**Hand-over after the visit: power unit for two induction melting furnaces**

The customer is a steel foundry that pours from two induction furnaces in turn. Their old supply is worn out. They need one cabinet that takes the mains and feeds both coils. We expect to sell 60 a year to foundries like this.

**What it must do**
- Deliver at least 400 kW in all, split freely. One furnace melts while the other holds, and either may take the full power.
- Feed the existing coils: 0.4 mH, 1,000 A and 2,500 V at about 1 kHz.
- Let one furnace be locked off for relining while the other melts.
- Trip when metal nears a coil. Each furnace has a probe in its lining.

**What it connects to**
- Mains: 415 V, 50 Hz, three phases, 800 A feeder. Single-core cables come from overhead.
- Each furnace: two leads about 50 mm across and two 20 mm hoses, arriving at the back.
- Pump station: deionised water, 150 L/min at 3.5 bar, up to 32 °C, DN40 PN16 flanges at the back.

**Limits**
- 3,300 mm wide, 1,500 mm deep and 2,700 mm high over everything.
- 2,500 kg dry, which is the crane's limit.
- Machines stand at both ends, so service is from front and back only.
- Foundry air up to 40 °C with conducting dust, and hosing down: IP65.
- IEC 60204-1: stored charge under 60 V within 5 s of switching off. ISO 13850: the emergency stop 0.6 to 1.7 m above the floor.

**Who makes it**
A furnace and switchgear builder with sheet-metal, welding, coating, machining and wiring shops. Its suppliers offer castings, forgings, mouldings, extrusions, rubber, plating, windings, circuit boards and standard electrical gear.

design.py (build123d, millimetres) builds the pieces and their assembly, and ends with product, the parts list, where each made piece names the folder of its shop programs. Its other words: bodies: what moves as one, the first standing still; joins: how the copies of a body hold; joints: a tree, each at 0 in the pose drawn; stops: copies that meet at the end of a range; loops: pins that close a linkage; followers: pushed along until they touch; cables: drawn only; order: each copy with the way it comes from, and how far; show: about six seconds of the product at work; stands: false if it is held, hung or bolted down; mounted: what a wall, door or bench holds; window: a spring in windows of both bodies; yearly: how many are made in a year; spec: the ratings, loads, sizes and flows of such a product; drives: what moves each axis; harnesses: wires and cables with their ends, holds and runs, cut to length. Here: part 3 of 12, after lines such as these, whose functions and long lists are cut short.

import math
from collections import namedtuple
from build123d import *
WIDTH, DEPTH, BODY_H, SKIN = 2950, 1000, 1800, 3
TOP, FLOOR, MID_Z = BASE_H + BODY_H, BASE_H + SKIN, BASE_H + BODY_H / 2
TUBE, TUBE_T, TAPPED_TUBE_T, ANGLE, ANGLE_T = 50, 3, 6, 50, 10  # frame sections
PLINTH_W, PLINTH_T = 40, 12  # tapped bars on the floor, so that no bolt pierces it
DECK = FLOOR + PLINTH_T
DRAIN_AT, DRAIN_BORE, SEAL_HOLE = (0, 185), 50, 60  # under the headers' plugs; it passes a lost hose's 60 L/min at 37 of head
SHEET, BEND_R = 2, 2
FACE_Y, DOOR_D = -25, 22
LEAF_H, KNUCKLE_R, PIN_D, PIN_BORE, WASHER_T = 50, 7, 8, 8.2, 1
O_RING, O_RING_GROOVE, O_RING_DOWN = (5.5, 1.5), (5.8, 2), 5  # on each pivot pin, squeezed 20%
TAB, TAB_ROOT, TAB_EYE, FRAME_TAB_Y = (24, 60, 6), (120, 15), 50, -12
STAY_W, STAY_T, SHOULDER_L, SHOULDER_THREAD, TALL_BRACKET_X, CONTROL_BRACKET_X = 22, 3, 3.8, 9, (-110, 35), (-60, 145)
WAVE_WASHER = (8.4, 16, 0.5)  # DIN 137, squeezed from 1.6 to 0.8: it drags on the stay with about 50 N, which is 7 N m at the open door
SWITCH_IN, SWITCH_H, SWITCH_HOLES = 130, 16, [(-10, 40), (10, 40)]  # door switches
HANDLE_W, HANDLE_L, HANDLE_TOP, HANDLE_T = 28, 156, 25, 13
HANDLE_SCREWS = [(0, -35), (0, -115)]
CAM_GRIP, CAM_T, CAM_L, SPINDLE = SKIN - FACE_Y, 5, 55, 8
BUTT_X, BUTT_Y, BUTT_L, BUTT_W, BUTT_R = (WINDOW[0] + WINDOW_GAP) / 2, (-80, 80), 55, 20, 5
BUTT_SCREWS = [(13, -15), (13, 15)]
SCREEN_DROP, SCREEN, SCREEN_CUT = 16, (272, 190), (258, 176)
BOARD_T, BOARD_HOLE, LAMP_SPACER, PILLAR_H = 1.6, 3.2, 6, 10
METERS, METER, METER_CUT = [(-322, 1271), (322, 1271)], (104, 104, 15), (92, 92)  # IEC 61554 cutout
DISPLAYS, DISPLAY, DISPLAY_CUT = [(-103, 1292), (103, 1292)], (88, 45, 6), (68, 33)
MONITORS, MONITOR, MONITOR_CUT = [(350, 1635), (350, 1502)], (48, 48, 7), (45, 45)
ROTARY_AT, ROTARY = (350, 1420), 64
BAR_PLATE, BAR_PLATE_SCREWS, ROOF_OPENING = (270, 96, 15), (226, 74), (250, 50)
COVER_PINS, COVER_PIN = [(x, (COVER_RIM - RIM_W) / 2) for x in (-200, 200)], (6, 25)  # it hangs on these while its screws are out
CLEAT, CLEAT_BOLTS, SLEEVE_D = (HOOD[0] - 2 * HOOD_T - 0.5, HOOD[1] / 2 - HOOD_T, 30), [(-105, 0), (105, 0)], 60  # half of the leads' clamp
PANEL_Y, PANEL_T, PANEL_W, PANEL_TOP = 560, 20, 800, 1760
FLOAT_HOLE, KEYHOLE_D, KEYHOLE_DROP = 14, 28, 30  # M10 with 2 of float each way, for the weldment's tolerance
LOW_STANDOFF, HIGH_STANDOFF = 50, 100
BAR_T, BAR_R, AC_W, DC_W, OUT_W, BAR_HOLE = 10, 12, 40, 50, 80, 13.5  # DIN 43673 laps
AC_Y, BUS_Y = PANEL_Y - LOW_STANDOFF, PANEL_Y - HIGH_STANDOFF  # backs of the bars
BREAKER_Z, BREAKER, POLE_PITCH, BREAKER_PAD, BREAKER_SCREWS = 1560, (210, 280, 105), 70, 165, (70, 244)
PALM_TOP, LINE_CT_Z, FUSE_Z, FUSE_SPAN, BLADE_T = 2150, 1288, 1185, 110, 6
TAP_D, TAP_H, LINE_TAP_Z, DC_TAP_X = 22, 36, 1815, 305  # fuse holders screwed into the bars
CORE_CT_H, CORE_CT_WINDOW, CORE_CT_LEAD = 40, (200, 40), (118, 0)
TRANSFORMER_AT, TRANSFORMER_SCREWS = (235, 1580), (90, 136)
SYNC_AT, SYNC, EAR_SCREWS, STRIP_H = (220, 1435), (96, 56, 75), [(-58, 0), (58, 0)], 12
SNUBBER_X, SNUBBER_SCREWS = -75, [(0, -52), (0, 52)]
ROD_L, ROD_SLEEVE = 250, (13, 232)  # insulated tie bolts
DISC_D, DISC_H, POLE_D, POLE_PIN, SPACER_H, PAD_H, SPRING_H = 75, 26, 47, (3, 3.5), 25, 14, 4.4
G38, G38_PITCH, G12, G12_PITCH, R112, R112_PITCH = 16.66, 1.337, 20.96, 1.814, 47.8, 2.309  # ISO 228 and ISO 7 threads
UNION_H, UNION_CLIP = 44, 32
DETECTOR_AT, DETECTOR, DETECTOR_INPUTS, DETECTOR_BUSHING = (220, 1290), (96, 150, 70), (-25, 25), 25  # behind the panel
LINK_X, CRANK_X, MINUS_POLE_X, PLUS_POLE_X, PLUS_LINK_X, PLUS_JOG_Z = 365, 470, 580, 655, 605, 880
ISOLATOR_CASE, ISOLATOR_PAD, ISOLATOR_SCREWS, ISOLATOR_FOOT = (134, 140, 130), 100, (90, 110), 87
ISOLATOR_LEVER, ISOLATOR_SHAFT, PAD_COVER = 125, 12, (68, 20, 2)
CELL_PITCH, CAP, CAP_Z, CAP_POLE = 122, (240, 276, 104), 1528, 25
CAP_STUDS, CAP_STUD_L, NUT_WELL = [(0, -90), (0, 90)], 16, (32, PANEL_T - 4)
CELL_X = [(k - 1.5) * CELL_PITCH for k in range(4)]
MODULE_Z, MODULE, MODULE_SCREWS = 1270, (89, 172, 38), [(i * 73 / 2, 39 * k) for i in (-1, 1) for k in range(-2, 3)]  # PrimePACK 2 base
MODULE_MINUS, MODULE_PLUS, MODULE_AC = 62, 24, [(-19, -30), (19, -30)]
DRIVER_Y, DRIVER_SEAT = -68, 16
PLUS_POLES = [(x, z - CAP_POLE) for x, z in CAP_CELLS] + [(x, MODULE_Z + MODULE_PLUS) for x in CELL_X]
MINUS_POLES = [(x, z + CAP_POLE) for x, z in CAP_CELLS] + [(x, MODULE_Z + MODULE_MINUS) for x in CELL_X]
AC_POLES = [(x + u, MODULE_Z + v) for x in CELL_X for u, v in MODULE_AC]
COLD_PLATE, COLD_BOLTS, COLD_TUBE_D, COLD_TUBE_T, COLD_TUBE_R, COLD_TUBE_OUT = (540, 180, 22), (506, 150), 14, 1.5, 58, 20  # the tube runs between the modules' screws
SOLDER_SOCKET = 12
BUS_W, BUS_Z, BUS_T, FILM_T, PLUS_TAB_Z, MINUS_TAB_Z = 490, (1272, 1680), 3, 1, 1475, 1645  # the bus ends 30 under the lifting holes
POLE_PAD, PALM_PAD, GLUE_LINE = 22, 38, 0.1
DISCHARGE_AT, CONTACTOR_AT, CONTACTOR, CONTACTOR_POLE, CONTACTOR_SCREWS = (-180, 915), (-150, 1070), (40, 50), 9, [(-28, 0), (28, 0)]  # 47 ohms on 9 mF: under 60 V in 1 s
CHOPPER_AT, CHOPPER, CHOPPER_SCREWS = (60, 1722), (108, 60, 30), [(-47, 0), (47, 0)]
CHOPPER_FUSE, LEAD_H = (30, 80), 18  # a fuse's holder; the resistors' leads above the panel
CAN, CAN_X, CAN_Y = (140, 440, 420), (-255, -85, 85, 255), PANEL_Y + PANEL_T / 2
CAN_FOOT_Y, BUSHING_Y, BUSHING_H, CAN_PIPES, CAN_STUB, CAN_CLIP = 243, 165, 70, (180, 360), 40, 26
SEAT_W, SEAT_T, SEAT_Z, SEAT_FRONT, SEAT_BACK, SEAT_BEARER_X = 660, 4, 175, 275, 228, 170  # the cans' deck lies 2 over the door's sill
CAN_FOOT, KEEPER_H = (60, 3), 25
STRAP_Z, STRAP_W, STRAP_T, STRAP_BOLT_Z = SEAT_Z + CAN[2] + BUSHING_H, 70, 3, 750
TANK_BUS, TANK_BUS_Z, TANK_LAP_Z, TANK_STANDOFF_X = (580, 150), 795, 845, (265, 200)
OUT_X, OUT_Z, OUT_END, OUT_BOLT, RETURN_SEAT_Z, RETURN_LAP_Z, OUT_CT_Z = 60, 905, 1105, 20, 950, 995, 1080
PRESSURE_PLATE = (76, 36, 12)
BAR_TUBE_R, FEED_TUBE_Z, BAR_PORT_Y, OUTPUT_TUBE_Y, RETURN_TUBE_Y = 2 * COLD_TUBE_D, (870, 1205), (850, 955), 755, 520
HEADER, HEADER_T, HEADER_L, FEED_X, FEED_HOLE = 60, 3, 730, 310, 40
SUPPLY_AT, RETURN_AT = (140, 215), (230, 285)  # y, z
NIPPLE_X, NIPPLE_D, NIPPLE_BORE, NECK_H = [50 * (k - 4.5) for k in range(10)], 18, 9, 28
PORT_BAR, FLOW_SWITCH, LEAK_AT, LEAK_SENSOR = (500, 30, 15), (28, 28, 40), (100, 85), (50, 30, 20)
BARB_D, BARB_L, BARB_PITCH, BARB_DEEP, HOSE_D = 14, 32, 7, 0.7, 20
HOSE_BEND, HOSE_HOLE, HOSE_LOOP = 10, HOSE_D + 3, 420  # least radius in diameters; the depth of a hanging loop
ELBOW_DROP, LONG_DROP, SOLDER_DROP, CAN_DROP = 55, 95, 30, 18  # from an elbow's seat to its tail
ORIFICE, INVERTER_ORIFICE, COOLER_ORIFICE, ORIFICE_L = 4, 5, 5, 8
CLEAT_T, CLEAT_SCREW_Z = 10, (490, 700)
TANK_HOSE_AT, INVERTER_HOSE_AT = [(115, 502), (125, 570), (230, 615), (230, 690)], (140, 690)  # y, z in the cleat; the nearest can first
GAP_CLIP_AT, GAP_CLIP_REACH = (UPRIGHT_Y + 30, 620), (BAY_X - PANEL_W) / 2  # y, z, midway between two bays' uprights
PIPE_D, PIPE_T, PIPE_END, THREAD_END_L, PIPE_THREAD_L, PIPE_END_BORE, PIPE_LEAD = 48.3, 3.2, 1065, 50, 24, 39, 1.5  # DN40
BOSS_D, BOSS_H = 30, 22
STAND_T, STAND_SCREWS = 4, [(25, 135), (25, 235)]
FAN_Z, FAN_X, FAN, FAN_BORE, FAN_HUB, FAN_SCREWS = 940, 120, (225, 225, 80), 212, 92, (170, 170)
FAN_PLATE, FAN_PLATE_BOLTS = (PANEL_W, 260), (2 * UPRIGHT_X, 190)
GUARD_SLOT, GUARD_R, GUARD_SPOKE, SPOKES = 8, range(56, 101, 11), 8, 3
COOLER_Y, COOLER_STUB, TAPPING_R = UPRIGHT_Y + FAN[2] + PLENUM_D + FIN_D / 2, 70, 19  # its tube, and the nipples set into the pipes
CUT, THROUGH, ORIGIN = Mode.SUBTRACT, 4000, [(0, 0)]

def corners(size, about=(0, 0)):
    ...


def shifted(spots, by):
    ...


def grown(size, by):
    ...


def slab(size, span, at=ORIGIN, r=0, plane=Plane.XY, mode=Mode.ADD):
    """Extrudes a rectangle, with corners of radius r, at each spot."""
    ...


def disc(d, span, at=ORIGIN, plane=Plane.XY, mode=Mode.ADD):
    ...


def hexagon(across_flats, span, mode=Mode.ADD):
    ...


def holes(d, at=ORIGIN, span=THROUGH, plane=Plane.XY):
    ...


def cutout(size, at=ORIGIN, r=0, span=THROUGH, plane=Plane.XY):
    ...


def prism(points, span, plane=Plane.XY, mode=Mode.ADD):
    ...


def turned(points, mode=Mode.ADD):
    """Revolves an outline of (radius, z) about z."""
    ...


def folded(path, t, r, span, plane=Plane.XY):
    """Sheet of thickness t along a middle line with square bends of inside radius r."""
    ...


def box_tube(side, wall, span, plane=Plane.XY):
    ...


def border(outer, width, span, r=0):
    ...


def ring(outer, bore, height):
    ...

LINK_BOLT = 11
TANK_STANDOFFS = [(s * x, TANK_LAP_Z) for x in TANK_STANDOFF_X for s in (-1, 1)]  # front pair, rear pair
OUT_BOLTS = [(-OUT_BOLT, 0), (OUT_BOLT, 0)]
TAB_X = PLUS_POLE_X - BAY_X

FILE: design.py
def cooling_run():
    """The tube's middle line: a hairpin, open toward -x."""
    start, turn, z = -COLD_PLATE[0] / 2 - COLD_TUBE_OUT, CELL_X[-1] + 15, COLD_TUBE_D / 2
    with BuildLine() as run:
        Line((start, -COLD_TUBE_R, z), (turn, -COLD_TUBE_R, z))
        ThreePointArc((turn, -COLD_TUBE_R, z), (turn + COLD_TUBE_R, 0, z), (turn, COLD_TUBE_R, z))
        Line((turn, COLD_TUBE_R, z), (start, COLD_TUBE_R, z))
    return run.wire()


def make_cold_plate():
    run, r = cooling_run(), COLD_TUBE_D / 2
    with BuildPart() as piece:
        slab(COLD_PLATE, (0, COLD_PLATE[2]))
        with BuildSketch(Plane.YZ.offset((run @ 0).X)):
            with Locations(((run @ 0).Y, 0)):
                SlotCenterToCenter(2 * r, 2 * r + GLUE_LINE, rotation=90)
        sweep(path=run, mode=CUT)
        holes(11, corners(COLD_BOLTS))
        holes(5, [s for x in CELL_X for s in shifted(MODULE_SCREWS, (x, 0))])  # M5
    return piece.part


def copper_tube(run):
    with BuildPart() as piece:
        with BuildSketch(Plane(run @ 0, z_dir=run % 0)):
            Circle(COLD_TUBE_D / 2)
            Circle(COLD_TUBE_D / 2 - COLD_TUBE_T, mode=CUT)
        sweep(path=run)
    return piece.part


def make_cooling_tube():
    return copper_tube(cooling_run())


BUS_H, BUS_FOOT, PAD_RISE = BUS_Z[1] - BUS_Z[0], (0, -BUS_Z[0]), BUS_T + FILM_T
MINUS_PADS = [(POLE_PAD, 9, shifted(MINUS_POLES, BUS_FOOT)), (PALM_PAD, LINK_BOLT, shifted([(TAB_X, MINUS_TAB_Z), (-TAB_X, MINUS_TAB_Z)], BUS_FOOT))]
MINUS_EARS, POLE_CLEARANCE = (2 * (30 - TAB_X), 2 * (BUS_Z[1] - MINUS_TAB_Z)), 32


def make_plus_sheet():  # turned over for the left bay
    w, tab, z, half = BUS_W / 2, TAB_X - DC_W / 2, PLUS_TAB_Z - BUS_Z[0], DC_W / 2 + 10
    with BuildPart() as piece:
        prism([(-w, 0, 5), (w, 0, 5), (w, BUS_H, 5), (-w, BUS_H, 5), (-w, z + 100, 20), (tab, z + half, 5), (tab, z - half, 5), (-w, z - 100, 20)], (0, BUS_T))
        holes(9, shifted(PLUS_POLES, BUS_FOOT))
        holes(POLE_PAD + 2 * PAD_RISE + 12, shifted(MINUS_POLES, BUS_FOOT))
        holes(LINK_BOLT, [(TAB_X, z)])
    return piece.part


def make_minus_sheet():  # its embossed pads reach through the plus sheet; an ear for either bay
    with BuildPart() as piece:
        slab((BUS_W, BUS_H), (0, BUS_T), [(0, BUS_H / 2)])
        slab(MINUS_EARS, (0, BUS_T), [(0, MINUS_TAB_Z - BUS_Z[0])])
        for top, hole, spots in MINUS_PADS:
            for level, mode in ((BUS_T, Mode.ADD), (0, CUT)):
                with Locations(*[(x, y, level + PAD_RISE / 2) for x, y in spots]):
                    Cone(top / 2 + PAD_RISE, top / 2, PAD_RISE, mode=mode)
            holes(hole, spots)
        holes(POLE_CLEARANCE, shifted(PLUS_POLES, BUS_FOOT))
    return piece.part


def make_bus_insulation():
    with BuildPart() as piece:
        slab(grown((BUS_W, BUS_H), 8), (0, FILM_T), [(0, BUS_H / 2)], 5)
        holes(20, shifted(PLUS_POLES, BUS_FOOT))
        holes(POLE_PAD + 2 * PAD_RISE + 1, shifted(MINUS_POLES, BUS_FOOT))
    return piece.part


def leg_bar(lap_z):
    """Joins the outputs of two modules. Origin on the bay's middle, level with their terminals."""
    z = AC_POLES[0][1]
    inner, outer, far, foot = OUT_X - OUT_W / 2, OUT_X + OUT_W / 2, AC_POLES[-1][0] + 18, lap_z - z - 25
    with BuildPart() as piece:
        prism([(inner, foot), (outer, foot), (outer, -60, 20), (far, -20, 5), (far, 15, 5), (inner, 15, 5)], (0, BAR_T))
        holes(9, shifted(AC_POLES[4:], (0, -z)))
        holes(BAR_HOLE, shifted(OUT_BOLTS, (OUT_X, lap_z - z)))
    return piece.part


def make_tank_feed_bar():  # fitted turned over
    return leg_bar(TANK_LAP_Z)


def make_return_feed_bar():
    return leg_bar(RETURN_LAP_Z)


# ======== Tank bank and outputs

STRAP_BOLTS = [(x, STRAP_BOLT_Z) for x in CAN_X]
REAR_BUS_Y = PANEL_Y + PANEL_T + HIGH_STANDOFF + BAR_T  # its back


CAN_BOLTS = [(x, -CAN_FOOT_Y) for x in CAN_X]


def make_can_deck():  # the cans slide in on it from the door; origin on top, under their middle
    with BuildPart() as piece:
        folded([(SEAT_T / 2 - SEAT_FRONT, FLOOR - SEAT_Z), (SEAT_T / 2 - SEAT_FRONT, -SEAT_T / 2), (SEAT_BACK, -SEAT_T / 2)], SEAT_T, SEAT_T, SEAT_W, Plane.YZ)
        holes(FLOAT_HOLE, CAN_BOLTS)
    return piece.part


def make_can_keeper():  # the deck's rear leg; its windows hold down the cans' rear feet
    height = SEAT_Z - FLOOR + KEEPER_H
    with BuildPart() as piece:
        slab((SEAT_W, height), (-SEAT_T, 0), [(0, KEEPER_H - height / 2)], 2)
        cutout((CAN_FOOT[0] + 4, 2 * CAN_FOOT[1] + 1), [(x, 0) for x in CAN_X], 1)
    return piece.part


def make_deck_bar():
    with BuildPart() as piece:
        slab((2 * CAN_X[-1] + 50, PLINTH_W), (-PLINTH_T, 0), [(0, -CAN_FOOT_Y)])
        holes(10, CAN_BOLTS)  # M10
    return piece.part


def make_tank_bus():
    middle = (0, -TANK_BUS_Z)
    with BuildPart() as piece:
        slab(TANK_BUS, (0, BAR_T), r=8)
        holes(8, shifted(STRAP_BOLTS, middle))  # M8
        holes(11, shifted(TANK_STANDOFFS, middle))
        holes(BAR_HOLE, shifted(OUT_BOLTS, (-OUT_X, TANK_LAP_Z - TANK_BUS_Z)))
    return piece.part


def make_tank_connector():  # a springy finger for each capacitor; origin in the middle of their studs
    wall, rise = BUS_Y - BAR_T - (CAN_Y - BUSHING_Y) - STRAP_T / 2, STRAP_BOLT_Z - STRAP_Z
    with BuildPart() as piece:
        folded([(-25, STRAP_T / 2), (wall, STRAP_T / 2), (wall, rise + 25)], STRAP_T, 4, 2 * CAN_X[-1] + STRAP_W, Plane.YZ)
        cutout((CAN_X[1] - CAN_X[0] - STRAP_W, 2 * (rise - 25)), [((a + b) / 2, 0) for a, b in zip(CAN_X, CAN_X[1:])], 10, plane=Plane.XZ)
        holes(16, [(x, 0) for x in CAN_X])
        holes(9, [(x, rise) for x in CAN_X], plane=Plane.XZ)
    return piece.part


def make_pressure_plate():  # the nut of a two-bolt lap; austenitic, so that the field doesn't heat it
    with BuildPart() as piece:
        slab(PRESSURE_PLATE, (0, PRESSURE_PLATE[2]), r=6)
        holes(12, OUT_BOLTS)  # M12
    return piece.part


def outgoing_bar(start_y, lap_z):
    """Level to the rear, with an upright leg for its lap. Origin in the middle of the bend's corner."""
    reach, lap = OUT_END - start_y, lap_z - OUT_Z
    with BuildPart() as piece:
        folded([(0, lap + math.copysign(25, lap)), (0, 0), (reach, 0)], BAR_T, BAR_R, OUT_W, Plane.YZ)
        holes(BAR_HOLE, shifted(OUT_BOLTS, (0, lap)), plane=Plane.XZ)
        holes(BAR_HOLE, corners((2 * OUT_BOLT, 2 * OUT_BOLT), (0, reach - 2 * OUT_BOLT)))  # DIN 43673 palm for the furnace lead
    return piece.part


def make_output_bar():
    return outgoing_bar(REAR_BUS_Y + BAR_T / 2, TANK_LAP_Z)


def make_return_bar():  # its standoff keeps the lead's pull off the modules
    with BuildPart() as piece:
        add(outgoing_bar(BUS_Y - BAR_T / 2, RETURN_LAP_Z))
        holes(LINK_BOLT, [(0, RETURN_SEAT_Z - OUT_Z)], plane=Plane.XZ)
    return piece.part


FEED_TUBE_CORNERS = [(0, z, out) for z, outs in zip(FEED_TUBE_Z, ((2 * BAR_TUBE_R, 0), (0, 2 * BAR_TUBE_R))) for out in outs]
BAR_PORT_X = 3 * BAR_TUBE_R


def make_feed_tube():  # lies on the tank feed bar, its ends toward the door
    with BuildLine() as run:
        FilletPolyline(*FEED_TUBE_CORNERS, radius=BAR_TUBE_R)
    return copper_tube(run.wire())


def bar_run(turn_y):
    """The middle line of a hairpin that lies on an outgoing bar; both ends leave over the edge at +x."""
    r, (near, far) = BAR_TUBE_R, BAR_PORT_Y
    with BuildLine() as run:
        FilletPolyline((BAR_PORT_X, far), (-r, far), (-r, turn_y), radius=r)
        ThreePointArc((-r, turn_y), (0, turn_y - r), (r, turn_y))
        FilletPolyline((r, turn_y), (r, near), (BAR_PORT_X, near), radius=r)
    return run.wire()


def make_output_tube():  # fitted turned over
    return copper_tube(bar_run(OUTPUT_TUBE_Y))


def make_return_tube():
    return copper_tube(bar_run(RETURN_TUBE_Y))


# ======== Water headers and air cooler


def header(feed_x):
    with BuildPart() as piece:
        box_tube(HEADER, HEADER_T, HEADER_L, Plane.YZ)
        holes(BARB_D, [(x, 0) for x in NIPPLE_X], (0, HEADER))
        holes(20, [(-FEED_X, 0), (FEED_X, 0)], (0, HEADER))
        holes(20, span=(-HEADER, 0))  # drain
        holes(FEED_HOLE, [(feed_x, 0)], (-HEADER, 0), Plane.XZ)
    return piece.part


def make_supply_header():
    return header(-FEED_X)


def make_return_header():
    return header(FEED_X)


def make_port_bar():
    with BuildPart() as piece:
        slab(PORT_BAR, (0, PORT_BAR[2]))
        holes(G38, [(x, 0) for x in NIPPLE_X])  # G3/8 ports
    return piece.part


def make_header_stand():  # closes the ends of both headers; origin on its plinth at y = 0
    span = (-RETURN_AT[0] - HEADER / 2 - 8, -SUPPLY_AT[0] + HEADER / 2 + 8)
    with BuildPart() as piece:
        folded([(40, STAND_T / 2), (STAND_T / 2, STAND_T / 2), (STAND_T / 2, RETURN_AT[1] + HEADER / 2 + 8 - DECK)], STAND_T, 5, span, Plane.XZ)
        cutout((11, 7), STAND_SCREWS, 3)
    return piece.part


NIPPLE_H, NIPPLE_SPIGOT = NECK_H + BARB_L, (BARB_D - 0.2, 2)
BARBS = [(BARB_D / 2 - deep, NIPPLE_H - k * BARB_PITCH - back) for k in range(3) for deep, back in ((BARB_DEEP, 0), (0, BARB_PITCH - 2), (0, BARB_PITCH - 1))]
NIPPLE_OUTLINE = BARBS[:-1] + [(BARB_D / 2, NECK_H), (NIPPLE_D / 2 - 0.5, NECK_H), (NIPPLE_D / 2, NECK_H - 0.5)]


def make_hose_nipple():  # its throat is the air cooler's orifice
    spigot, long = NIPPLE_SPIGOT
    with BuildPart() as piece:
        turned([(0, NIPPLE_H), *NIPPLE_OUTLINE, (NIPPLE_D / 2, 0), (spigot / 2, 0), (spigot / 2, -long), (0, -long)])
        holes(NIPPLE_BORE, span=(ORIFICE_L - long, NIPPLE_H))
        holes(COOLER_ORIFICE)
    return piece.part


def make_hose_cleat():  # carries a side bay's hoses past a front post; x back from the front skin
    near, far = SKIN + 5, RETURN_AT[0] + 30
    with BuildPart() as piece:
        slab((far - near, CLEAT_SCREW_Z[1] - CLEAT_SCREW_Z[0] + 30), CLEAT_T, [((near + far) / 2, sum(CLEAT_SCREW_Z) / 2)], 10)
        holes(6.6, [(SKIN + TUBE / 2, z) for z in CLEAT_SCREW_Z])
        holes(HOSE_HOLE, TANK_HOSE_AT + [INVERTER_HOSE_AT])
    return piece.part


def make_sensor_boss():  # G1/2 port
    return ring(BOSS_D, G12, BOSS_H)


def pipe_length(header_at):
    return PIPE_END - THREAD_END_L - header_at[0] - HEADER / 2


def feed_pipe(header_at):
    with BuildPart() as piece:
        disc(PIPE_D, (0, pipe_length(header_at)))
        holes(PIPE_D - 2 * PIPE_T)
        holes(NIPPLE_D, [(0, COOLER_Y - header_at[0] - HEADER / 2)], (-PIPE_D, 0), Plane.XZ)  # for the air cooler's branch
    return piece.part


def make_supply_pipe():
    return feed_pipe(SUPPLY_AT)


def make_return_pipe():
    return feed_pipe(RETURN_AT)


def make_pipe_end():  # R1 1/2; its taper is drawn parallel
    with BuildPart() as piece:
        disc(PIPE_D, (0, THREAD_END_L - PIPE_THREAD_L))
        disc(R112, (0, THREAD_END_L))
        chamfer(piece.edges().group_by(Axis.Z)[-1], PIPE_LEAD)
        holes(PIPE_END_BORE)
    return piece.part


FANS = [(-FAN_X, 0), (FAN_X, 0)]
FAN_BOLTS = [s for at in FANS for s in corners(FAN_SCREWS, at)]


def make_fan_plate():  # carries the air cooler; its slots guard the fans
    with BuildPart() as piece:
        slab(FAN_PLATE, (0, SKIN), r=5)
        holes(FLOAT_HOLE, corners(FAN_PLATE_BOLTS))
        holes(4.5, FAN_BOLTS)
        with BuildSketch():
            for r in GUARD_R:
                spoke = math.degrees((GUARD_SPOKE + GUARD_SLOT) / 2 / r)
                with BuildLine(mode=Mode.PRIVATE) as arc:
                    CenterArc((0, 0), r, 90 + spoke, 360 / SPOKES - 2 * spoke)
                with Locations(*FANS), PolarLocations(0, SPOKES):
                    SlotArc(arc.edge(), GUARD_SLOT)
        extrude(amount=SKIN, mode=CUT)
    return piece.part


# ======== Bought: fasteners

FLATS = {3: 5.5, 6: 10, 8: 13, 10: 16, 12: 18, 14: 21}
BOLT_HEAD = {6: 4, 8: 5.3, 10: 6.4, 12: 7.5}
NUT_H = {6: 5.2, 10: 8.4, 12: 10.8, 14: 12.8}
PAN_HEAD = {3: (5.6, 2.4), 4: (8, 3.1), 5: (9.5, 3.7), 6: (12, 4.6)}
SPRING_WASHER = {8: (18, 2), 10: (23, 2.5), 12: (29, 3)}  # DIN 6796
TOOTHED_D, TOOTHED_T = 12, 1
TERMINAL_WASHER, TERMINAL_SPRING = (32, 2.5), (28, 1.5)  # the spring is DIN 2093 A 28
TERMINAL_SEAT = TERMINAL_WASHER[1] + TERMINAL_SPRING[1]


def make_hex_bolt(d, length):
    with BuildPart() as piece:
        hexagon(FLATS[d], (0, BOLT_HEAD[d]))
        disc(d, (-length, 0))
    return piece.part


def make_bus_bolt(d, length):
    """Hexagon bolt with a captive conical spring washer, drawn flattened."""
    across, thick = SPRING_WASHER[d]
    with BuildPart() as piece:
        disc(across, (0, thick))
        hexagon(FLATS[d], (thick, thick + BOLT_HEAD[d]))
        disc(d, (-length, 0))
    return piece.part


def make_tie_bolt():
    with BuildPart() as piece:
        add(make_bus_bolt(10, ROD_L))
        disc(ROD_SLEEVE[0], (-ROD_SLEEVE[1], 0))
    return piece.part


def make_cover_pin():
    with BuildPart() as piece:
        disc(COVER_PIN[0], (0, COVER_PIN[1]))
        chamfer(piece.edges().group_by(Axis.Z)[-1], 1)
    return piece.part


def make_nut(d, across_flats=None, height=None):
    with BuildPart() as piece:
        hexagon(across_flats or FLATS[d], (0, height or NUT_H[d]))
        holes(d)
    return piece.part


def make_terminal_nut():
    """M14, with its flat washer and disc spring, which is drawn flattened: 10 N m gives 3.6 kN and 0.6 of spring travel."""
    with BuildPart() as piece:
        disc(TERMINAL_WASHER[0], (0, TERMINAL_WASHER[1]))
        disc(TERMINAL_SPRING[0], (TERMINAL_WASHER[1], TERMINAL_SEAT))
        hexagon(FLATS[14], (TERMINAL_SEAT, TERMINAL_SEAT + NUT_H[14]))
        holes(14)
        holes(14.2, span=(0, TERMINAL_SEAT))
    return piece.part


def make_flange_nut():
    with BuildPart() as piece:
        disc(26, (0, 2))
        hexagon(FLATS[12], (2, 12))
        holes(12)
    return piece.part


def toothed_washer():
    with BuildSketch() as sketch:
        Circle(TOOTHED_D / 2)
        with PolarLocations(TOOTHED_D / 2, 8):
            Rectangle(2, 1.5, mode=CUT)
    extrude(sketch.sketch, TOOTHED_T, dir=(0, 0, 1))


def make_earth_screw():
    with BuildPart() as piece:
        toothed_washer()
        hexagon(FLATS[6], (TOOTHED_T, TOOTHED_T + BOLT_HEAD[6]))
        disc(6, (-9, 0))
    return piece.part


def make_earth_nut():
    with BuildPart() as piece:
        toothed_washer()
        hexagon(FLATS[6], (TOOTHED_T, TOOTHED_T + NUT_H[6]))
        holes(6)
    return piece.part


def make_pan_screw(d, length):
    across, high = PAN_HEAD[d]
    with BuildPart() as piece:
        disc(across, (0, high))
        fillet(piece.edges().group_by(Axis.Z)[-1], high * 0.55)
        disc(d, (-length, 0))
        for size in ((d, d / 5), (d / 5, d)):
            cutout(size, span=(high / 2, high))
    return piece.part


def make_button_screw(length):
    with BuildPart() as piece:
        turned([(0, -length), (3, -length), (3, 0), (5.25, 0), (5.25, 3.3, 2.8), (0, 3.3)])
        hexagon(4, (1, 3.3), CUT)
    return piece.part


def make_serrated_screw(length):
    with BuildPart() as piece:
        turned([(0, -length), (3, -length), (3, 0), (6.8, 0), (6.8, 1.2), (5, 1.2), (5, 3.3, 2), (0, 3.3)])
        hexagon(4, (1, 3.3), CUT)
    return piece.part


def make_cap_screw(d, length):
    with BuildPart() as piece:
        disc(1.5 * d + 1, (0, d))
        disc(d, (-length, 0))
        hexagon(d - 1, (d / 2, d), CUT)
    return piece.part


def make_shoulder_screw():
    """Origin under the shoulder."""
    with BuildPart() as piece:
        disc(6, (-SHOULDER_THREAD, 0))
        disc(PIN_D, (0, SHOULDER_L))
        disc(13, (SHOULDER_L, SHOULDER_L + 3.1))
        cutout((14, 1.6), span=(SHOULDER_L + 1.5, SHOULDER_L + 3.1))
    return piece.part


def make_wave_washer():  # drawn flat
    bore, outside, t = WAVE_WASHER
    with BuildPart() as piece:
        disc(outside, (0, t))
        holes(bore)
    return piece.part


def make_rod(d, span):
    with BuildPart() as piece:
        disc(d, span)
    return piece.part


def make_e_clip():
    with BuildPart() as piece:
        disc(12, (0, 0.7))
        holes(6)
        cutout((8, 5.2), [(4, 0)])
    return piece.part


def make_pivot_seal():
    with BuildPart() as piece:
        Torus(sum(O_RING) / 2, O_RING[1] / 2)
    return piece.part


def make_earth_stud():
    with BuildPart() as piece:
        disc(14, (0, 3))
        disc(6, (3, 15))
    return piece.part


def board_support(height):
    """A hexagon pillar whose split, barbed tip locks in a board's hole."""
    catch = height + BOARD_T
    hexagon(FLATS[3], (0, height))
    turned([(0, 0), (BOARD_HOLE / 2, 0), (BOARD_HOLE / 2, catch), (1.95, catch), (1.2, catch + 3), (0, catch + 3)])
    cutout((1.2, 6), span=(5, catch + 3))


def make_board_pillar():
    with BuildPart() as piece:
        board_support(PILLAR_H)
        disc(3, (-6, 0))
    return piece.part


def make_snap_pillar():
    with BuildPart() as piece:
        board_support(LAMP_SPACER)
        holes(3, span=(0, 5))
    return piece.part


def make_disc_spring():
    """As loaded, its outer rim on z = 0."""
    cone = SPRING_H - 4
    with BuildPart() as piece:
        turned([(35.5, 0), (35.5, 4), (20, SPRING_H), (18, SPRING_H), (18, cone), (33.5, 0)])
    return piece.part


def make_grommet(hole, wall, bore):
    with BuildPart() as piece:
        disc(hole + 8, (0, 3))
        disc(hole, (-wall, 0))
        disc(hole + 3, (-wall - 2, -wall))
        if bore:
            holes(bore)
    return piece.part


def make_lead_sleeve():
    """With its blanking core in."""
    with BuildPart() as piece:
        disc(SLEEVE_D, CLEAT[2])
        for span in ((CLEAT[2] / 2, CLEAT[2] / 2 + 3), (-CLEAT[2] / 2 - 3, -CLEAT[2] / 2)):
            disc(SLEEVE_D + 8, span)
    return piece.part


def make_floor_drain():  # its lips are drawn open
    with BuildPart() as piece:
        disc(SEAL_HOLE + 8, (0, 1.5))
        disc(SEAL_HOLE, (-SKIN, 0))
        disc(SEAL_HOLE + 3, (-SKIN - 2, -SKIN))
        disc(DRAIN_BORE + 4, (-45, -SKIN))
        holes(DRAIN_BORE)
    return piece.part

def make_field_socket():
    """With its cap on."""
    with BuildPart() as piece:
        disc(16, (-18, 0))
        hexagon(22, (0, 4))
        disc(20, (4, 22))
    return piece.part


PROBE_SOCKET_L = 45


def make_probe_socket():
    """With its cap on. A long insulator shrouds its one pin."""
    with BuildPart() as piece:
        add(make_field_socket())
        disc(13, (-PROBE_SOCKET_L, 40))
    return piece.part


def make_mains_gland():
    """With its blanking plug in."""
    with BuildPart() as piece:
        disc(50, (-15, 0))
        hexagon(55, (0, 7))
        turned([(0, 7), (27, 7), (27, 32, 8), (0, 32)])
        holes(36, span=(-15, 26))
    return piece.part


# ======== Bought: door hardware. Origin on the door's face, on the spindle.


def latch_spindle(d, top):
    disc(d, (2 - CAM_GRIP, top))
    disc(d + 3, (-CAM_GRIP, 2 - CAM_GRIP))
    slab((SPINDLE, SPINDLE), (0.2 - CAM_GRIP - CAM_T, -CAM_GRIP))
    holes(6, span=(-CAM_GRIP - CAM_T, 9 - CAM_GRIP))


def make_latch_tongue():  # its ramps draw the door onto the gasket
    with BuildPart() as piece:
        with BuildSketch():
            with Locations((10 - (CAM_L + 10) / 2, 0)):
                SlotOverall(CAM_L + 10, 20)
        extrude(amount=-CAM_T)
        top = piece.faces().sort_by(Axis.Z)[-1]
        chamfer(top.edges(), 8, 3.5, reference=top)
        disc(20, (-CAM_T, 0))
        cutout((SPINDLE + 0.2, SPINDLE + 0.2))
    return piece.part


def make_handle_case():
    with BuildPart() as piece:
        slab((HANDLE_W, HANDLE_L), (0, HANDLE_T), [(0, HANDLE_TOP - HANDLE_L / 2)], 5)
        fillet(piece.edges().group_by(Axis.Z)[-1], 2)
        disc(20, (2.1 - CAM_GRIP, 0))
        holes(12.1)
        holes(5, HANDLE_SCREWS, (0, 9))
    return piece.part


def make_handle_lever():
    seat, tip = HANDLE_T + 0.1, HANDLE_TOP - HANDLE_L - 2
    with BuildPart() as piece:
        with BuildSketch(Plane.XY.offset(seat + 5)):
            with Locations((0, (tip + 10) / 2)):
                SlotOverall(10 - tip, 20, rotation=90)
        extrude(amount=8)
        fillet(piece.edges().group_by(Axis.Z)[-1], 2.5)
        disc(23, (seat, seat + 9))
        disc(13, (seat + 8, seat + 14.5), [(0, -78)])  # key cylinder
        cutout((1.5, 7), [(0, -78)], span=(seat + 12, seat + 15))
        latch_spindle(12, seat)
    return piece.part


def make_lock_case():
    with BuildPart() as piece:
        disc(29, (0, 7))
        chamfer(piece.edges().group_by(Axis.Z)[-1], 2.5)
        disc(22, (2.1 - CAM_GRIP, 0))
        holes(12.1)
        holes(17, span=(-4, 7))
    return piece.part


def make_lock_insert():
    """For a double-bit key."""
    with BuildPart() as piece:
        disc(16.6, (-3.9, 0))
        disc(5, (0, 6.5))
        slab((2, 12), (0, 5))
        latch_spindle(12, 0)
    return piece.part


def make_latch_case():
    with BuildPart() as piece:
        disc(20, (0, 8))
        chamfer(piece.edges().group_by(Axis.Z)[-1], 2)
        disc(16, (2.1 - CAM_GRIP, 0))
        holes(11.1)
    return piece.part


def make_latch_tee():
    with BuildPart() as piece:
        slab((11, 50), (21, 32), r=4)
        fillet(piece.edges().group_by(Axis.Z)[-1], 2)
        disc(14, (8.1, 24))
        latch_spindle(11, 9)
    return piece.part


def butt_leaf(side, knuckles):
    """One leaf of the window's hinge, with its knuckles as spans along the pin."""
    slab((BUTT_W - BUTT_R - 0.5, BUTT_L), (0, 6), [(side * (BUTT_W + BUTT_R + 0.5) / 2, 0)], 2)
    for low, high in knuckles:
        disc(2 * BUTT_R - 0.4, (low, high), [(0, BUTT_R)], Plane.XZ)
        slab((8, high - low), (1, 6), [(side * 4, (low + high) / 2)])
    holes(4, [(side * u, v) for u, v in BUTT_SCREWS], (0, 5))


def make_butt_fixed():
    with BuildPart() as piece:
        butt_leaf(1, [(-BUTT_L / 2, -12), (12, BUTT_L / 2)])
        disc(4, BUTT_L, [(0, BUTT_R)], Plane.XZ)
    return piece.part


def make_butt_moving():
    with BuildPart() as piece:
        butt_leaf(-1, [(-11.9, 11.9)])
        holes(4.1, [(0, BUTT_R)], plane=Plane.XZ)
    return piece.part


def make_door_switch():
    """Origin under its tab's front edge."""
    with BuildPart() as piece:
        slab((31, 55), (-SWITCH_H, 0), [(0, 34.5)], 2)
        holes(4.3, SWITCH_HOLES)
        holes(8.1, [(0, -SWITCH_H / 2)], (-28, 0), Plane.XZ)
    return piece.part


def make_switch_plunger():
    with BuildPart() as piece:
        disc(8, (-24, FRAME_TAB_Y - FACE_Y - SHEET), [(0, -SWITCH_H / 2)], Plane.XZ)
        fillet(piece.edges().group_by(Axis.Y)[0], 2)
    return piece.part


# ======== Bought: instruments and buttons. Origin on the panel's face.


def instrument(bezel, cut, depth):
    slab(bezel, (0, bezel[2]), r=2.5)
    slab(grown(cut, -0.3), (-depth, 0))


METER_DIGITS = [(6, y) for y in (26, 8, -10)]


def make_meter_case():
    top = METER[2]
    with BuildPart() as piece:
        instrument(METER, METER_CUT, 55)
        cutout((94, 94), r=2, span=(top - 1, top))
        cutout((40, 56), [METER_DIGITS[1]], span=(top - 4, top - 2))
        cutout((36, 12), METER_DIGITS, span=(top - 2, top))
        disc(10, (top - 1, top + 0.5), [(14.5 * (k - 2.5), -38) for k in range(6)])
    return piece.part


def make_meter_digits():
    top = METER[2]
    with BuildPart() as piece:
        slab((40, 56), (top - 4, top - 2), [METER_DIGITS[1]])
        slab((36, 12), (top - 2, top - 1), METER_DIGITS)
    return piece.part


DISPLAY_GLASS, MONITOR_GLASS, SCREEN_GLASS = ((62, 20), (0, 6)), ((42, 28), (0, 6)), ((220, 126), (0, 2))


def glass(window, top):
    with BuildPart() as piece:
        slab(window[0], (top - 2, top - 0.5), [window[1]])
    return piece.part


def glass_seat(window, top):
    cutout(window[0], [window[1]], span=(top - 2, top - 0.5))
    cutout(grown(window[0], -1), [window[1]], span=(top - 1, top))


def make_display_case():
    top = DISPLAY[2]
    with BuildPart() as piece:
        instrument(DISPLAY, DISPLAY_CUT, 70)
        glass_seat(DISPLAY_GLASS, top)
        disc(7, (top, top + 1), [(x, -13) for x in (-15, 0, 15)])
    return piece.part


def make_monitor_case():
    top = MONITOR[2]
    with BuildPart() as piece:
        instrument(MONITOR, MONITOR_CUT, 75)
        glass_seat(MONITOR_GLASS, top)
        slab((8, 7), (top, top + 1), [(10.5 * (k - 1.5), -16) for k in range(4)], 1)
    return piece.part


def make_screen_case():
    with BuildPart() as piece:
        instrument((*SCREEN, 6), SCREEN_CUT, 45)
        cutout((244, 156), r=4, span=(5, 6))
        glass_seat(SCREEN_GLASS, 5)
    return piece.part


def make_panel_clip(cut):
    with BuildPart() as piece:
        border(grown(cut, 3.7), 4, (-12, 0), 2)
    return piece.part


def device_barrel(top):
    disc(22, (-20, 0))
    holes(8.1)
    holes(23, span=(2, top))


def make_button_bezel():
    with BuildPart() as piece:
        disc(29, (0, 9))
        chamfer(piece.edges().group_by(Axis.Z)[-1], 1.2)
        device_barrel(9)
    return piece.part


def make_button_cap():
    with BuildPart() as piece:
        turned([(0, -15), (4, -15), (4, 6), (11.3, 6), (11.3, 11, 1.5), (0, 11)])
    return piece.part


def make_mushroom(d):
    with BuildPart() as piece:
        turned([(0, -15), (4, -15), (4, 6), (11.3, 6), (11.3, 14), (d / 2, 14), (d / 2, 22, 5), (0, 22)])
    return piece.part


def make_selector_knob():
    with BuildPart() as piece:
        turned([(0, -15), (4, -15), (4, 2.1), (11.3, 2.1), (11.3, 9.2), (14, 9.2), (14, 14, 2), (0, 14)])
        slab((8, 27), (12, 23), r=3)
    return piece.part


def make_contact_block(size=(30, 40), depth=46):
    """With its ring nut. Origin on the panel's back."""
    with BuildPart() as piece:
        disc(29, (-8, 0))
        slab(size, (-depth, -8), r=2)
        holes(22, span=(-22, 0))
    return piece.part


def make_pilot_bezel():
    with BuildPart() as piece:
        disc(23, (0, 9))
        chamfer(piece.edges().group_by(Axis.Z)[-1], 1.5)
        disc(16, (-35, 0))
        holes(16, span=(5, 9))
    return piece.part


def make_pilot_lens():
    with BuildPart() as piece:
        turned([(0, 5), (8, 5), (8, 14, 4), (0, 14)])
    return piece.part


def make_rotary_plate():
    with BuildPart() as piece:
        slab((ROTARY, ROTARY), (0, 8), r=6)
        fillet(piece.edges().group_by(Axis.Z)[-1], 1.5)
        disc(6, (8, 9), corners((48, 48)))  # screw heads
        device_barrel(8)
    return piece.part


def make_rotary_knob():
    with BuildPart() as piece:
        turned([(0, -15), (4, -15), (4, 2.1), (11.3, 2.1), (11.3, 8.2), (17, 8.2), (17, 15, 3), (0, 15)])
        prism([(-7, -21, 5), (7, -21, 5), (4, 21, 3), (-4, 21, 3)], (9, 27))
        fillet(piece.edges().group_by(Axis.Z)[-1], 2)
    return piece.part


def make_pot_case():
    with BuildPart() as piece:
        disc(42, (-SHEET - 22, -SHEET))
        disc(10, (-SHEET, 8))
        holes(6.1, span=(-15, 8))
    return piece.part


KNOB_SEAT, KNOB_SCREW_Z = 3, 18


def make_power_knob():
    with BuildPart() as piece:
        turned([(12, KNOB_SEAT), (34, KNOB_SEAT), (34, 7), (26, 12), (25, 35, 3), (0, 35), (0, 10), (12, 10)])
        with BuildSketch(Plane.XY.offset(13)):
            with PolarLocations(29, 10, 18):
                Circle(5.5)
        extrude(amount=25, mode=CUT)
        cutout((1.5, 9), [(0, 31)], span=(6.5, 13))  # pointer
        holes(6, span=(0, 26))
        holes(4, [(0, KNOB_SCREW_Z)], (0, 30), Plane.YZ)
    return piece.part


# ======== Bought: power parts, each with its origin on the face that carries it


def make_standoff(height, stud=PANEL_T):
    ribs = [p for z in range(12, height - 15, 10) for p in ((16, z), (21, z + 2), (21, z + 4), (16, z + 6))]
    with BuildPart() as piece:
        turned([(0, -stud), (5, -stud), (5, 0), (16, 0), *ribs, (16, height), (5, height), (5, height - 20), (0, height - 20)])
        hexagon(36, (0, 9))
    return piece.part


BREAKER_PADS = [(k * POLE_PITCH, j * BREAKER_PAD) for k in (-1, 0, 1) for j in (-1, 1)]


def make_breaker():
    with BuildPart() as piece:
        slab(BREAKER, (0, BREAKER[2]), r=4)
        slab((190, 190), (BREAKER[2], BREAKER[2] + 95), r=8)  # motor operator
        slab((24, 90), (BREAKER[2] + 95, BREAKER[2] + 110), [(-45, 0)], 5)
        disc(22, (BREAKER[2] + 95, BREAKER[2] + 99), [(25, 30), (60, 30)])
        slab((AC_W, 50), (LOW_STANDOFF - 10, LOW_STANDOFF), BREAKER_PADS)
        holes(12, BREAKER_PADS)
        holes(6.6, corners(BREAKER_SCREWS))
        holes(14, corners(BREAKER_SCREWS), (87, BREAKER[2]))
    return piece.part


def make_fused_tap():
    with BuildPart() as piece:
        disc(6, (-8, 0))
        hexagon(17, (0, 6))
        disc(TAP_D, (6, TAP_H))
    return piece.part


def make_core_balance_transformer():
    with BuildPart() as piece:
        slab(BAR_PLATE, (0, CORE_CT_H), r=8)
        cutout(CORE_CT_WINDOW, r=5)
        holes(6, corners(BAR_PLATE_SCREWS), (0, 16))
    return piece.part


ISOLATOR_PADS = corners((PLUS_POLE_X - MINUS_POLE_X, 2 * ISOLATOR_PAD))


def make_isolator_case():
    width, length, height = ISOLATOR_CASE
    with BuildPart() as piece:
        slab(ISOLATOR_CASE, (0, height), r=3)
        slab((DC_W, 2 * ISOLATOR_PAD - length), (HIGH_STANDOFF - BAR_T, HIGH_STANDOFF), ISOLATOR_PADS)
        holes(12, ISOLATOR_PADS, (HIGH_STANDOFF - BAR_T, HIGH_STANDOFF))
        holes(6.6, corners(ISOLATOR_SCREWS))
        holes(14, corners(ISOLATOR_SCREWS), (ISOLATOR_FOOT, height))
        holes(ISOLATOR_SHAFT + 0.1, span=(height - 40, height))
    return piece.part


def make_isolator_lever():
    seat = ISOLATOR_CASE[2] + 0.1
    with BuildPart() as piece:
        slab((24, ISOLATOR_LEVER + 20), (seat + 45, seat + 65), [(0, ISOLATOR_LEVER / 2 - 10)], 10)
        fillet(piece.edges().group_by(Axis.Z)[-1], 4)
        disc(44, (seat, seat + 55))
        disc(ISOLATOR_SHAFT, (seat - 38, seat))
        holes(8, [(0, seat + 25)], plane=Plane.YZ)  # for a padlock
    return piece.part


def make_pad_cover():
    """Clips over the end of the isolator's case."""
    (width, length, height), (reach, depth, t) = ISOLATOR_CASE, PAD_COVER
    with BuildPart() as piece:
        slab((width + 2 * t, reach + 10), (height + t - depth, height + t), [(0, (length + reach - 10) / 2)])
        cutout((width, THROUGH), span=(0, height))
    return piece.part


def make_discharge_contactor():
    d, height = CONTACTOR
    with BuildPart() as piece:
        slab((d + 28, 20), (0, RESISTOR_FOOT), r=6)
        disc(d, (0, height))
        disc(9, (height, height + 4), [(-CONTACTOR_POLE, 0), (CONTACTOR_POLE, 0)])
        holes(5.5, CONTACTOR_SCREWS)
    return piece.part


def make_fuse():
    with BuildPart() as piece:
        slab((60, 54), (BLADE_T / 2 - 30, BLADE_T / 2 + 30))
        fillet(piece.edges().filter_by(Axis.Y), 5)
        slab((32, FUSE_SPAN + 26), (0, BLADE_T))
        holes(11, [(0, -FUSE_SPAN / 2), (0, FUSE_SPAN / 2)])
    return piece.part


CT_FACE = BAR_T + 18


def make_current_transformer(bar):
    """Origin on the back of its bar, against which its own screw draws it."""
    with BuildPart() as piece:
        slab((bar + 36, 2 * CT_FACE - BAR_T), 40, [(0, BAR_T / 2)], 10, Plane.XZ)
        cutout((bar + 1, BAR_T + 1), [(0, (BAR_T + 1) / 2)], plane=Plane.XZ)
        disc(4, (BAR_T, CT_FACE + 2))
        disc(8, (CT_FACE + 2, CT_FACE + 5))
    return piece.part


def make_thyristor():
    ribs = [p for z in (6, 11, 16) for p in ((33, z), (DISC_D / 2, z + 1), (DISC_D / 2, z + 3), (33, z + 4))]
    with BuildPart() as piece:
        turned([(0, 0), (POLE_D / 2, 0), (POLE_D / 2, 2), (33, 2), *ribs, (33, DISC_H - 2), (POLE_D / 2, DISC_H - 2), (POLE_D / 2, DISC_H), (0, DISC_H)])
        disc(POLE_PIN[0], (-POLE_PIN[1], DISC_H + POLE_PIN[1]))  # centring pins
    return piece.part


def make_snubber():
    with BuildPart() as piece:
        slab((40, 120), (0, 4), r=3)
        slab((40, 88), (4, 42), r=3)
        holes(4.5, SNUBBER_SCREWS)
    return piece.part


RESISTOR_FOOT = 6


def make_chopper_module():
    length, width, height = CHOPPER
    with BuildPart() as piece:
        slab(CHOPPER, (0, RESISTOR_FOOT), r=4)
        slab((length - 26, width), (RESISTOR_FOOT, height - 4), r=2)
        slab((length - 34, width / 3), (height - 4, height), [(0, width / 4)])  # control and fault contacts
        holes(5.5, CHOPPER_SCREWS)
    return piece.part


def make_chopper_fuse():
    """Its stud and spring washer take the place of a terminal bolt."""
    with BuildPart() as piece:
        add(make_bus_bolt(8, 16))
        hexagon(FLATS[8], (SPRING_WASHER[8][1], 20))
        disc(CHOPPER_FUSE[0], (20, CHOPPER_FUSE[1]))
    return piece.part


def make_leak_detector():
    """The probes' inputs point down, each in a bushing; supply, earth and contacts are on the strip."""
    width, length, height = DETECTOR
    with BuildPart() as piece:
        slab((width + 40, 30), (0, 3), r=6)
        slab(DETECTOR, (0, height), r=5)
        slab((width - 30, 14), (height, height + STRIP_H), [(0, length / 2 - 12)], 1)
        disc(20, (length / 2, length / 2 + DETECTOR_BUSHING), [(x, height / 2) for x in DETECTOR_INPUTS], Plane.XZ)
        holes(6.6, EAR_SCREWS)
    return piece.part


def make_power_resistor(size, screws):
    length, width, height = size
    with BuildPart() as piece:
        slab(size, (0, RESISTOR_FOOT), r=2)
        slab((length - 30, width), (RESISTOR_FOOT, height))
        cutout((length, 4), [(0, 8 * k) for k in range(-3, 4)], span=(height - 4, height))
        holes(5.5, screws)
    return piece.part


def make_control_transformer():
    with BuildPart() as piece:
        slab((120, 156), (0, 3), r=4)
        slab((150, 64), (3, 128))
        slab((98, 112), (30, 102), r=14)
        slab((90, 22), (102, 122), [(0, -44), (0, 44)])
        holes(6.6, corners(TRANSFORMER_SCREWS))
    return piece.part


def make_measuring_transformer(size):
    """Potted, on a foot with two ears."""
    with BuildPart() as piece:
        slab((size[0] + 40, 30), (0, 3), r=6)
        slab(size, (0, size[2]), r=8)
        fillet(piece.edges().group_by(Axis.Z)[-1], 3)
        slab((size[0] - 30, 14), (size[2], size[2] + STRIP_H), [(0, 12 - size[1] / 2)], 1)  # the primary's fused clamps
        holes(6.6, EAR_SCREWS)
    return piece.part


MODULE_POLES = [(0, MODULE_MINUS), (0, MODULE_PLUS), *MODULE_AC]


def make_igbt_module():
    with BuildPart() as piece:
        slab(MODULE, (0, DRIVER_SEAT), r=3)
        slab((MODULE[0] - 4, 128), (DRIVER_SEAT, MODULE[2] - 3), [(0, 19)], 3)
        slab((20, 20), (MODULE[2] - 3, MODULE[2]), MODULE_POLES, 2)
        cutout((26, 12), [(math.copysign(MODULE[0] / 2, x), y) for x, y in MODULE_SCREWS], 4, (4, MODULE[2]))
        holes(5.5, MODULE_SCREWS)
        holes(8, MODULE_POLES, (MODULE[2] - 16, MODULE[2]))
        holes(4, [(0, DRIVER_Y)], (6, DRIVER_SEAT))
    return piece.part


def make_gate_driver():
    with BuildPart() as piece:
        slab((54, 34), (0, 2), r=2)
        slab((16, 24), (2, 11), [(-17, 0), (17, 0)])
        disc(PAN_HEAD[4][0], (2, 5))  # captive screw
        disc(4, (-6, 0))
    return piece.part


LUG_H = 10


def make_snubber_capacitor():
    """Origin under its plus lug."""
    span = MODULE_MINUS - MODULE_PLUS
    lugs = [(0, 0), (0, span)]
    with BuildPart() as piece:
        disc(18, (0, LUG_H), lugs)
        slab((20, 14), (LUG_H - 1.5, LUG_H), shifted(lugs, (10, 0)))
        slab((30, 58), (LUG_H - 3, LUG_H + 35), [(33, span / 2)], 3)
        holes(8.5, lugs)
    return piece.part


CAP_TOP = LOW_STANDOFF + COLD_PLATE[2] + MODULE[2]
CAP_POLES = [(x, y + pole) for x, y in corners((CELL_PITCH, CELL_PITCH)) for pole in (-CAP_POLE, CAP_POLE)]


def make_link_capacitor():
    with BuildPart() as piece:
        slab(CAP, (0, CAP[2]), r=8)
        chamfer(piece.edges().group_by(Axis.Z)[-1], 2)
        disc(12, (-CAP_STUD_L, 0), CAP_STUDS)
        disc(16, (CAP[2], CAP_TOP), CAP_POLES)
        holes(8, CAP_POLES, (CAP_TOP - 16, CAP_TOP))
    return piece.part


CAN_STUDS = [(0, -BUSHING_Y), (0, BUSHING_Y)]


def make_tank_capacitor():
    top, pipes, face = CAN[2], [(0, z) for z in CAN_PIPES], CAN[1] / 2
    with BuildPart() as piece:
        slab(CAN, (0, top), r=6)
        slab((CAN_FOOT[0], 2 * CAN_FOOT_Y + 34), (0, CAN_FOOT[1]), r=5)
        holes(11, [(0, -CAN_FOOT_Y), (0, CAN_FOOT_Y)])
        slab((50, 80), 6, [(0, top)], 15, Plane.YZ)
        holes(22, [(0, top + 20)], plane=Plane.YZ)  # lifting eye
        disc(40, (top, top + BUSHING_H), CAN_STUDS)
        for z in (10, 26, 42):
            disc(58, (top + z, top + z + 8), CAN_STUDS)
        disc(14, (top + BUSHING_H, top + BUSHING_H + 25), CAN_STUDS)
        disc(BARB_D, (face, face + CAN_STUB), pipes, Plane.XZ)
        disc(HOSE_D + 2, (face + 18, face + CAN_CLIP), pipes[1:], Plane.XZ)  # ear clip
        holes(10, pipes, (30 - face, face + CAN_STUB), Plane.XZ)  # cooling pipe
        holes(10, [(0, face - 40)], CAN_PIPES)
    return piece.part


# ======== Bought: water fittings

TAIL_H, TAIL_CLIP, KNEE, KNEE_CLIP, CAN_SOCKET = 38, 24, 18, 28, 20
PAST_CLIP = TAIL_H - TAIL_CLIP


def barbed_end(root, clip, tip):
    """A spigot with barbs, and its ear clip, which is drawn with the hose wall that it squeezes."""
    r, barbs = BARB_D / 2, [z for z in range(tip, clip + 5, -6)][::-1]
    turned([(0, root), (r, root), *[p for z in barbs for p in ((r, z - 5), (r + BARB_DEEP, z - 5), (r, z))], (0, tip)])
    disc(HOSE_D + 2, (clip - 8, clip))


def make_hose_tail(throat=10):
    with BuildPart() as piece:
        disc(G38, (-10, 0))
        hexagon(22, (0, 8))
        barbed_end(8, TAIL_CLIP, TAIL_H)
        holes(throat)
        for span in ((-10, 0), (ORIFICE_L, TAIL_H)):
            holes(10, span=span)
    return piece.part


def knee():
    """An elbow's corner block, and its tail along z."""
    with BuildPart() as piece:
        slab((KNEE, KNEE), (-KNEE / 2, 12), r=2)
        barbed_end(12, KNEE_CLIP, KNEE_CLIP + PAST_CLIP)
        holes(10, span=(-6, KNEE_CLIP + PAST_CLIP))
    return piece.part


def elbow_end(drop):
    """A neck along z, and at this height a tail along x."""
    disc(16, (0, drop))
    with Locations(Pos(0, 0, drop) * Rot(0, 90, 0)):
        add(knee())
    holes(10, span=(-THROUGH, drop))
    holes(10, [(0, drop)], (-6, KNEE), Plane.YZ)


def make_swivel_elbow(drop):
    """It is aimed before its swivel nut is tightened."""
    with BuildPart() as piece:
        disc(G38, (-10, 8))
        hexagon(22, (0, 6))
        hexagon(19, (8, 21))
        elbow_end(drop)
    return piece.part


def make_solder_elbow():
    """Origin on the tube's end."""
    with BuildPart() as piece:
        disc(COLD_TUBE_D + 3, (-SOLDER_SOCKET, 8))
        elbow_end(SOLDER_DROP)
        holes(COLD_TUBE_D + GLUE_LINE, span=(-SOLDER_SOCKET, 0))
    return piece.part


def make_can_elbow():
    """Origin on the stub's end. Its nut swages an olive onto the stub."""
    with BuildPart() as piece:
        hexagon(24, (-CAN_SOCKET, -6))
        disc(20, (-6, 4))
        elbow_end(CAN_DROP)
        holes(BARB_D, span=(-CAN_SOCKET, 0))
    return piece.part


def make_hose_union():
    """With its swivel nut undone, the hose comes out sideways."""
    with BuildPart() as piece:
        disc(G38, (-10, 8))
        hexagon(22, (0, 6))
        hexagon(19, (8, 21))
        barbed_end(21, UNION_CLIP, UNION_H)
        holes(10)
    return piece.part


def make_solder_tail():
    """Origin on the tube's end."""
    with BuildPart() as piece:
        disc(COLD_TUBE_D + 3, (-SOLDER_SOCKET, 8))
        barbed_end(8, TAIL_CLIP, TAIL_H)
        holes(COLD_TUBE_D + GLUE_LINE, span=(-SOLDER_SOCKET, 0))
        holes(10)
    return piece.part


def make_hose_clip():
    """Drawn with the hose wall that it squeezes."""
    with BuildPart() as piece:
        disc(HOSE_D + 2, (0, 8))
        slab((8, 6), (0, 8), [(0, -HOSE_D / 2 - 2)], 1)
        holes(BARB_D)
    return piece.part


def make_pipe_clip():
    """On a stud with a lock nut; its hose runs along x."""
    with BuildPart() as piece:
        disc(8, (-ANGLE_T, GAP_CLIP_REACH))
        hexagon(FLATS[8], (0, 6.5))
        disc(HOSE_D + 10, 20, [(0, GAP_CLIP_REACH)], Plane.YZ)
        slab((20, HOSE_D + 34), (GAP_CLIP_REACH - 3, GAP_CLIP_REACH + 3), r=3)
        holes(HOSE_D, [(0, GAP_CLIP_REACH)], plane=Plane.YZ)
    return piece.part


def make_water_sensor(probe):
    with BuildPart() as piece:
        disc(8, (-probe, 0))
        disc(G12, (-14, 0))
        hexagon(27, (0, 12))
        disc(34, (12, 70))
        disc(12, (70, 82))
    return piece.part


def port_screw():
    disc(G12, (-14, 0))
    hexagon(27, (0, 10))


def make_drain_plug():
    with BuildPart() as piece:
        port_screw()
    return piece.part


def make_air_vent():
    with BuildPart() as piece:
        port_screw()
        turned([(0, 10), (20, 10, 6), (20, 58, 3), (0, 58)])
        disc(10, (58, 70), [(8, 0)])
    return piece.part


GAUGE_D, GAUGE_AT = 63, [(0, 52)]


def make_gauge_case():
    with BuildPart() as piece:
        port_screw()
        slab((14, 14), (10, 25))
        disc(GAUGE_D, (-10, 18), GAUGE_AT, Plane.XZ)
        holes(GAUGE_D - 8, GAUGE_AT, (16, 18), Plane.XZ)
    return piece.part
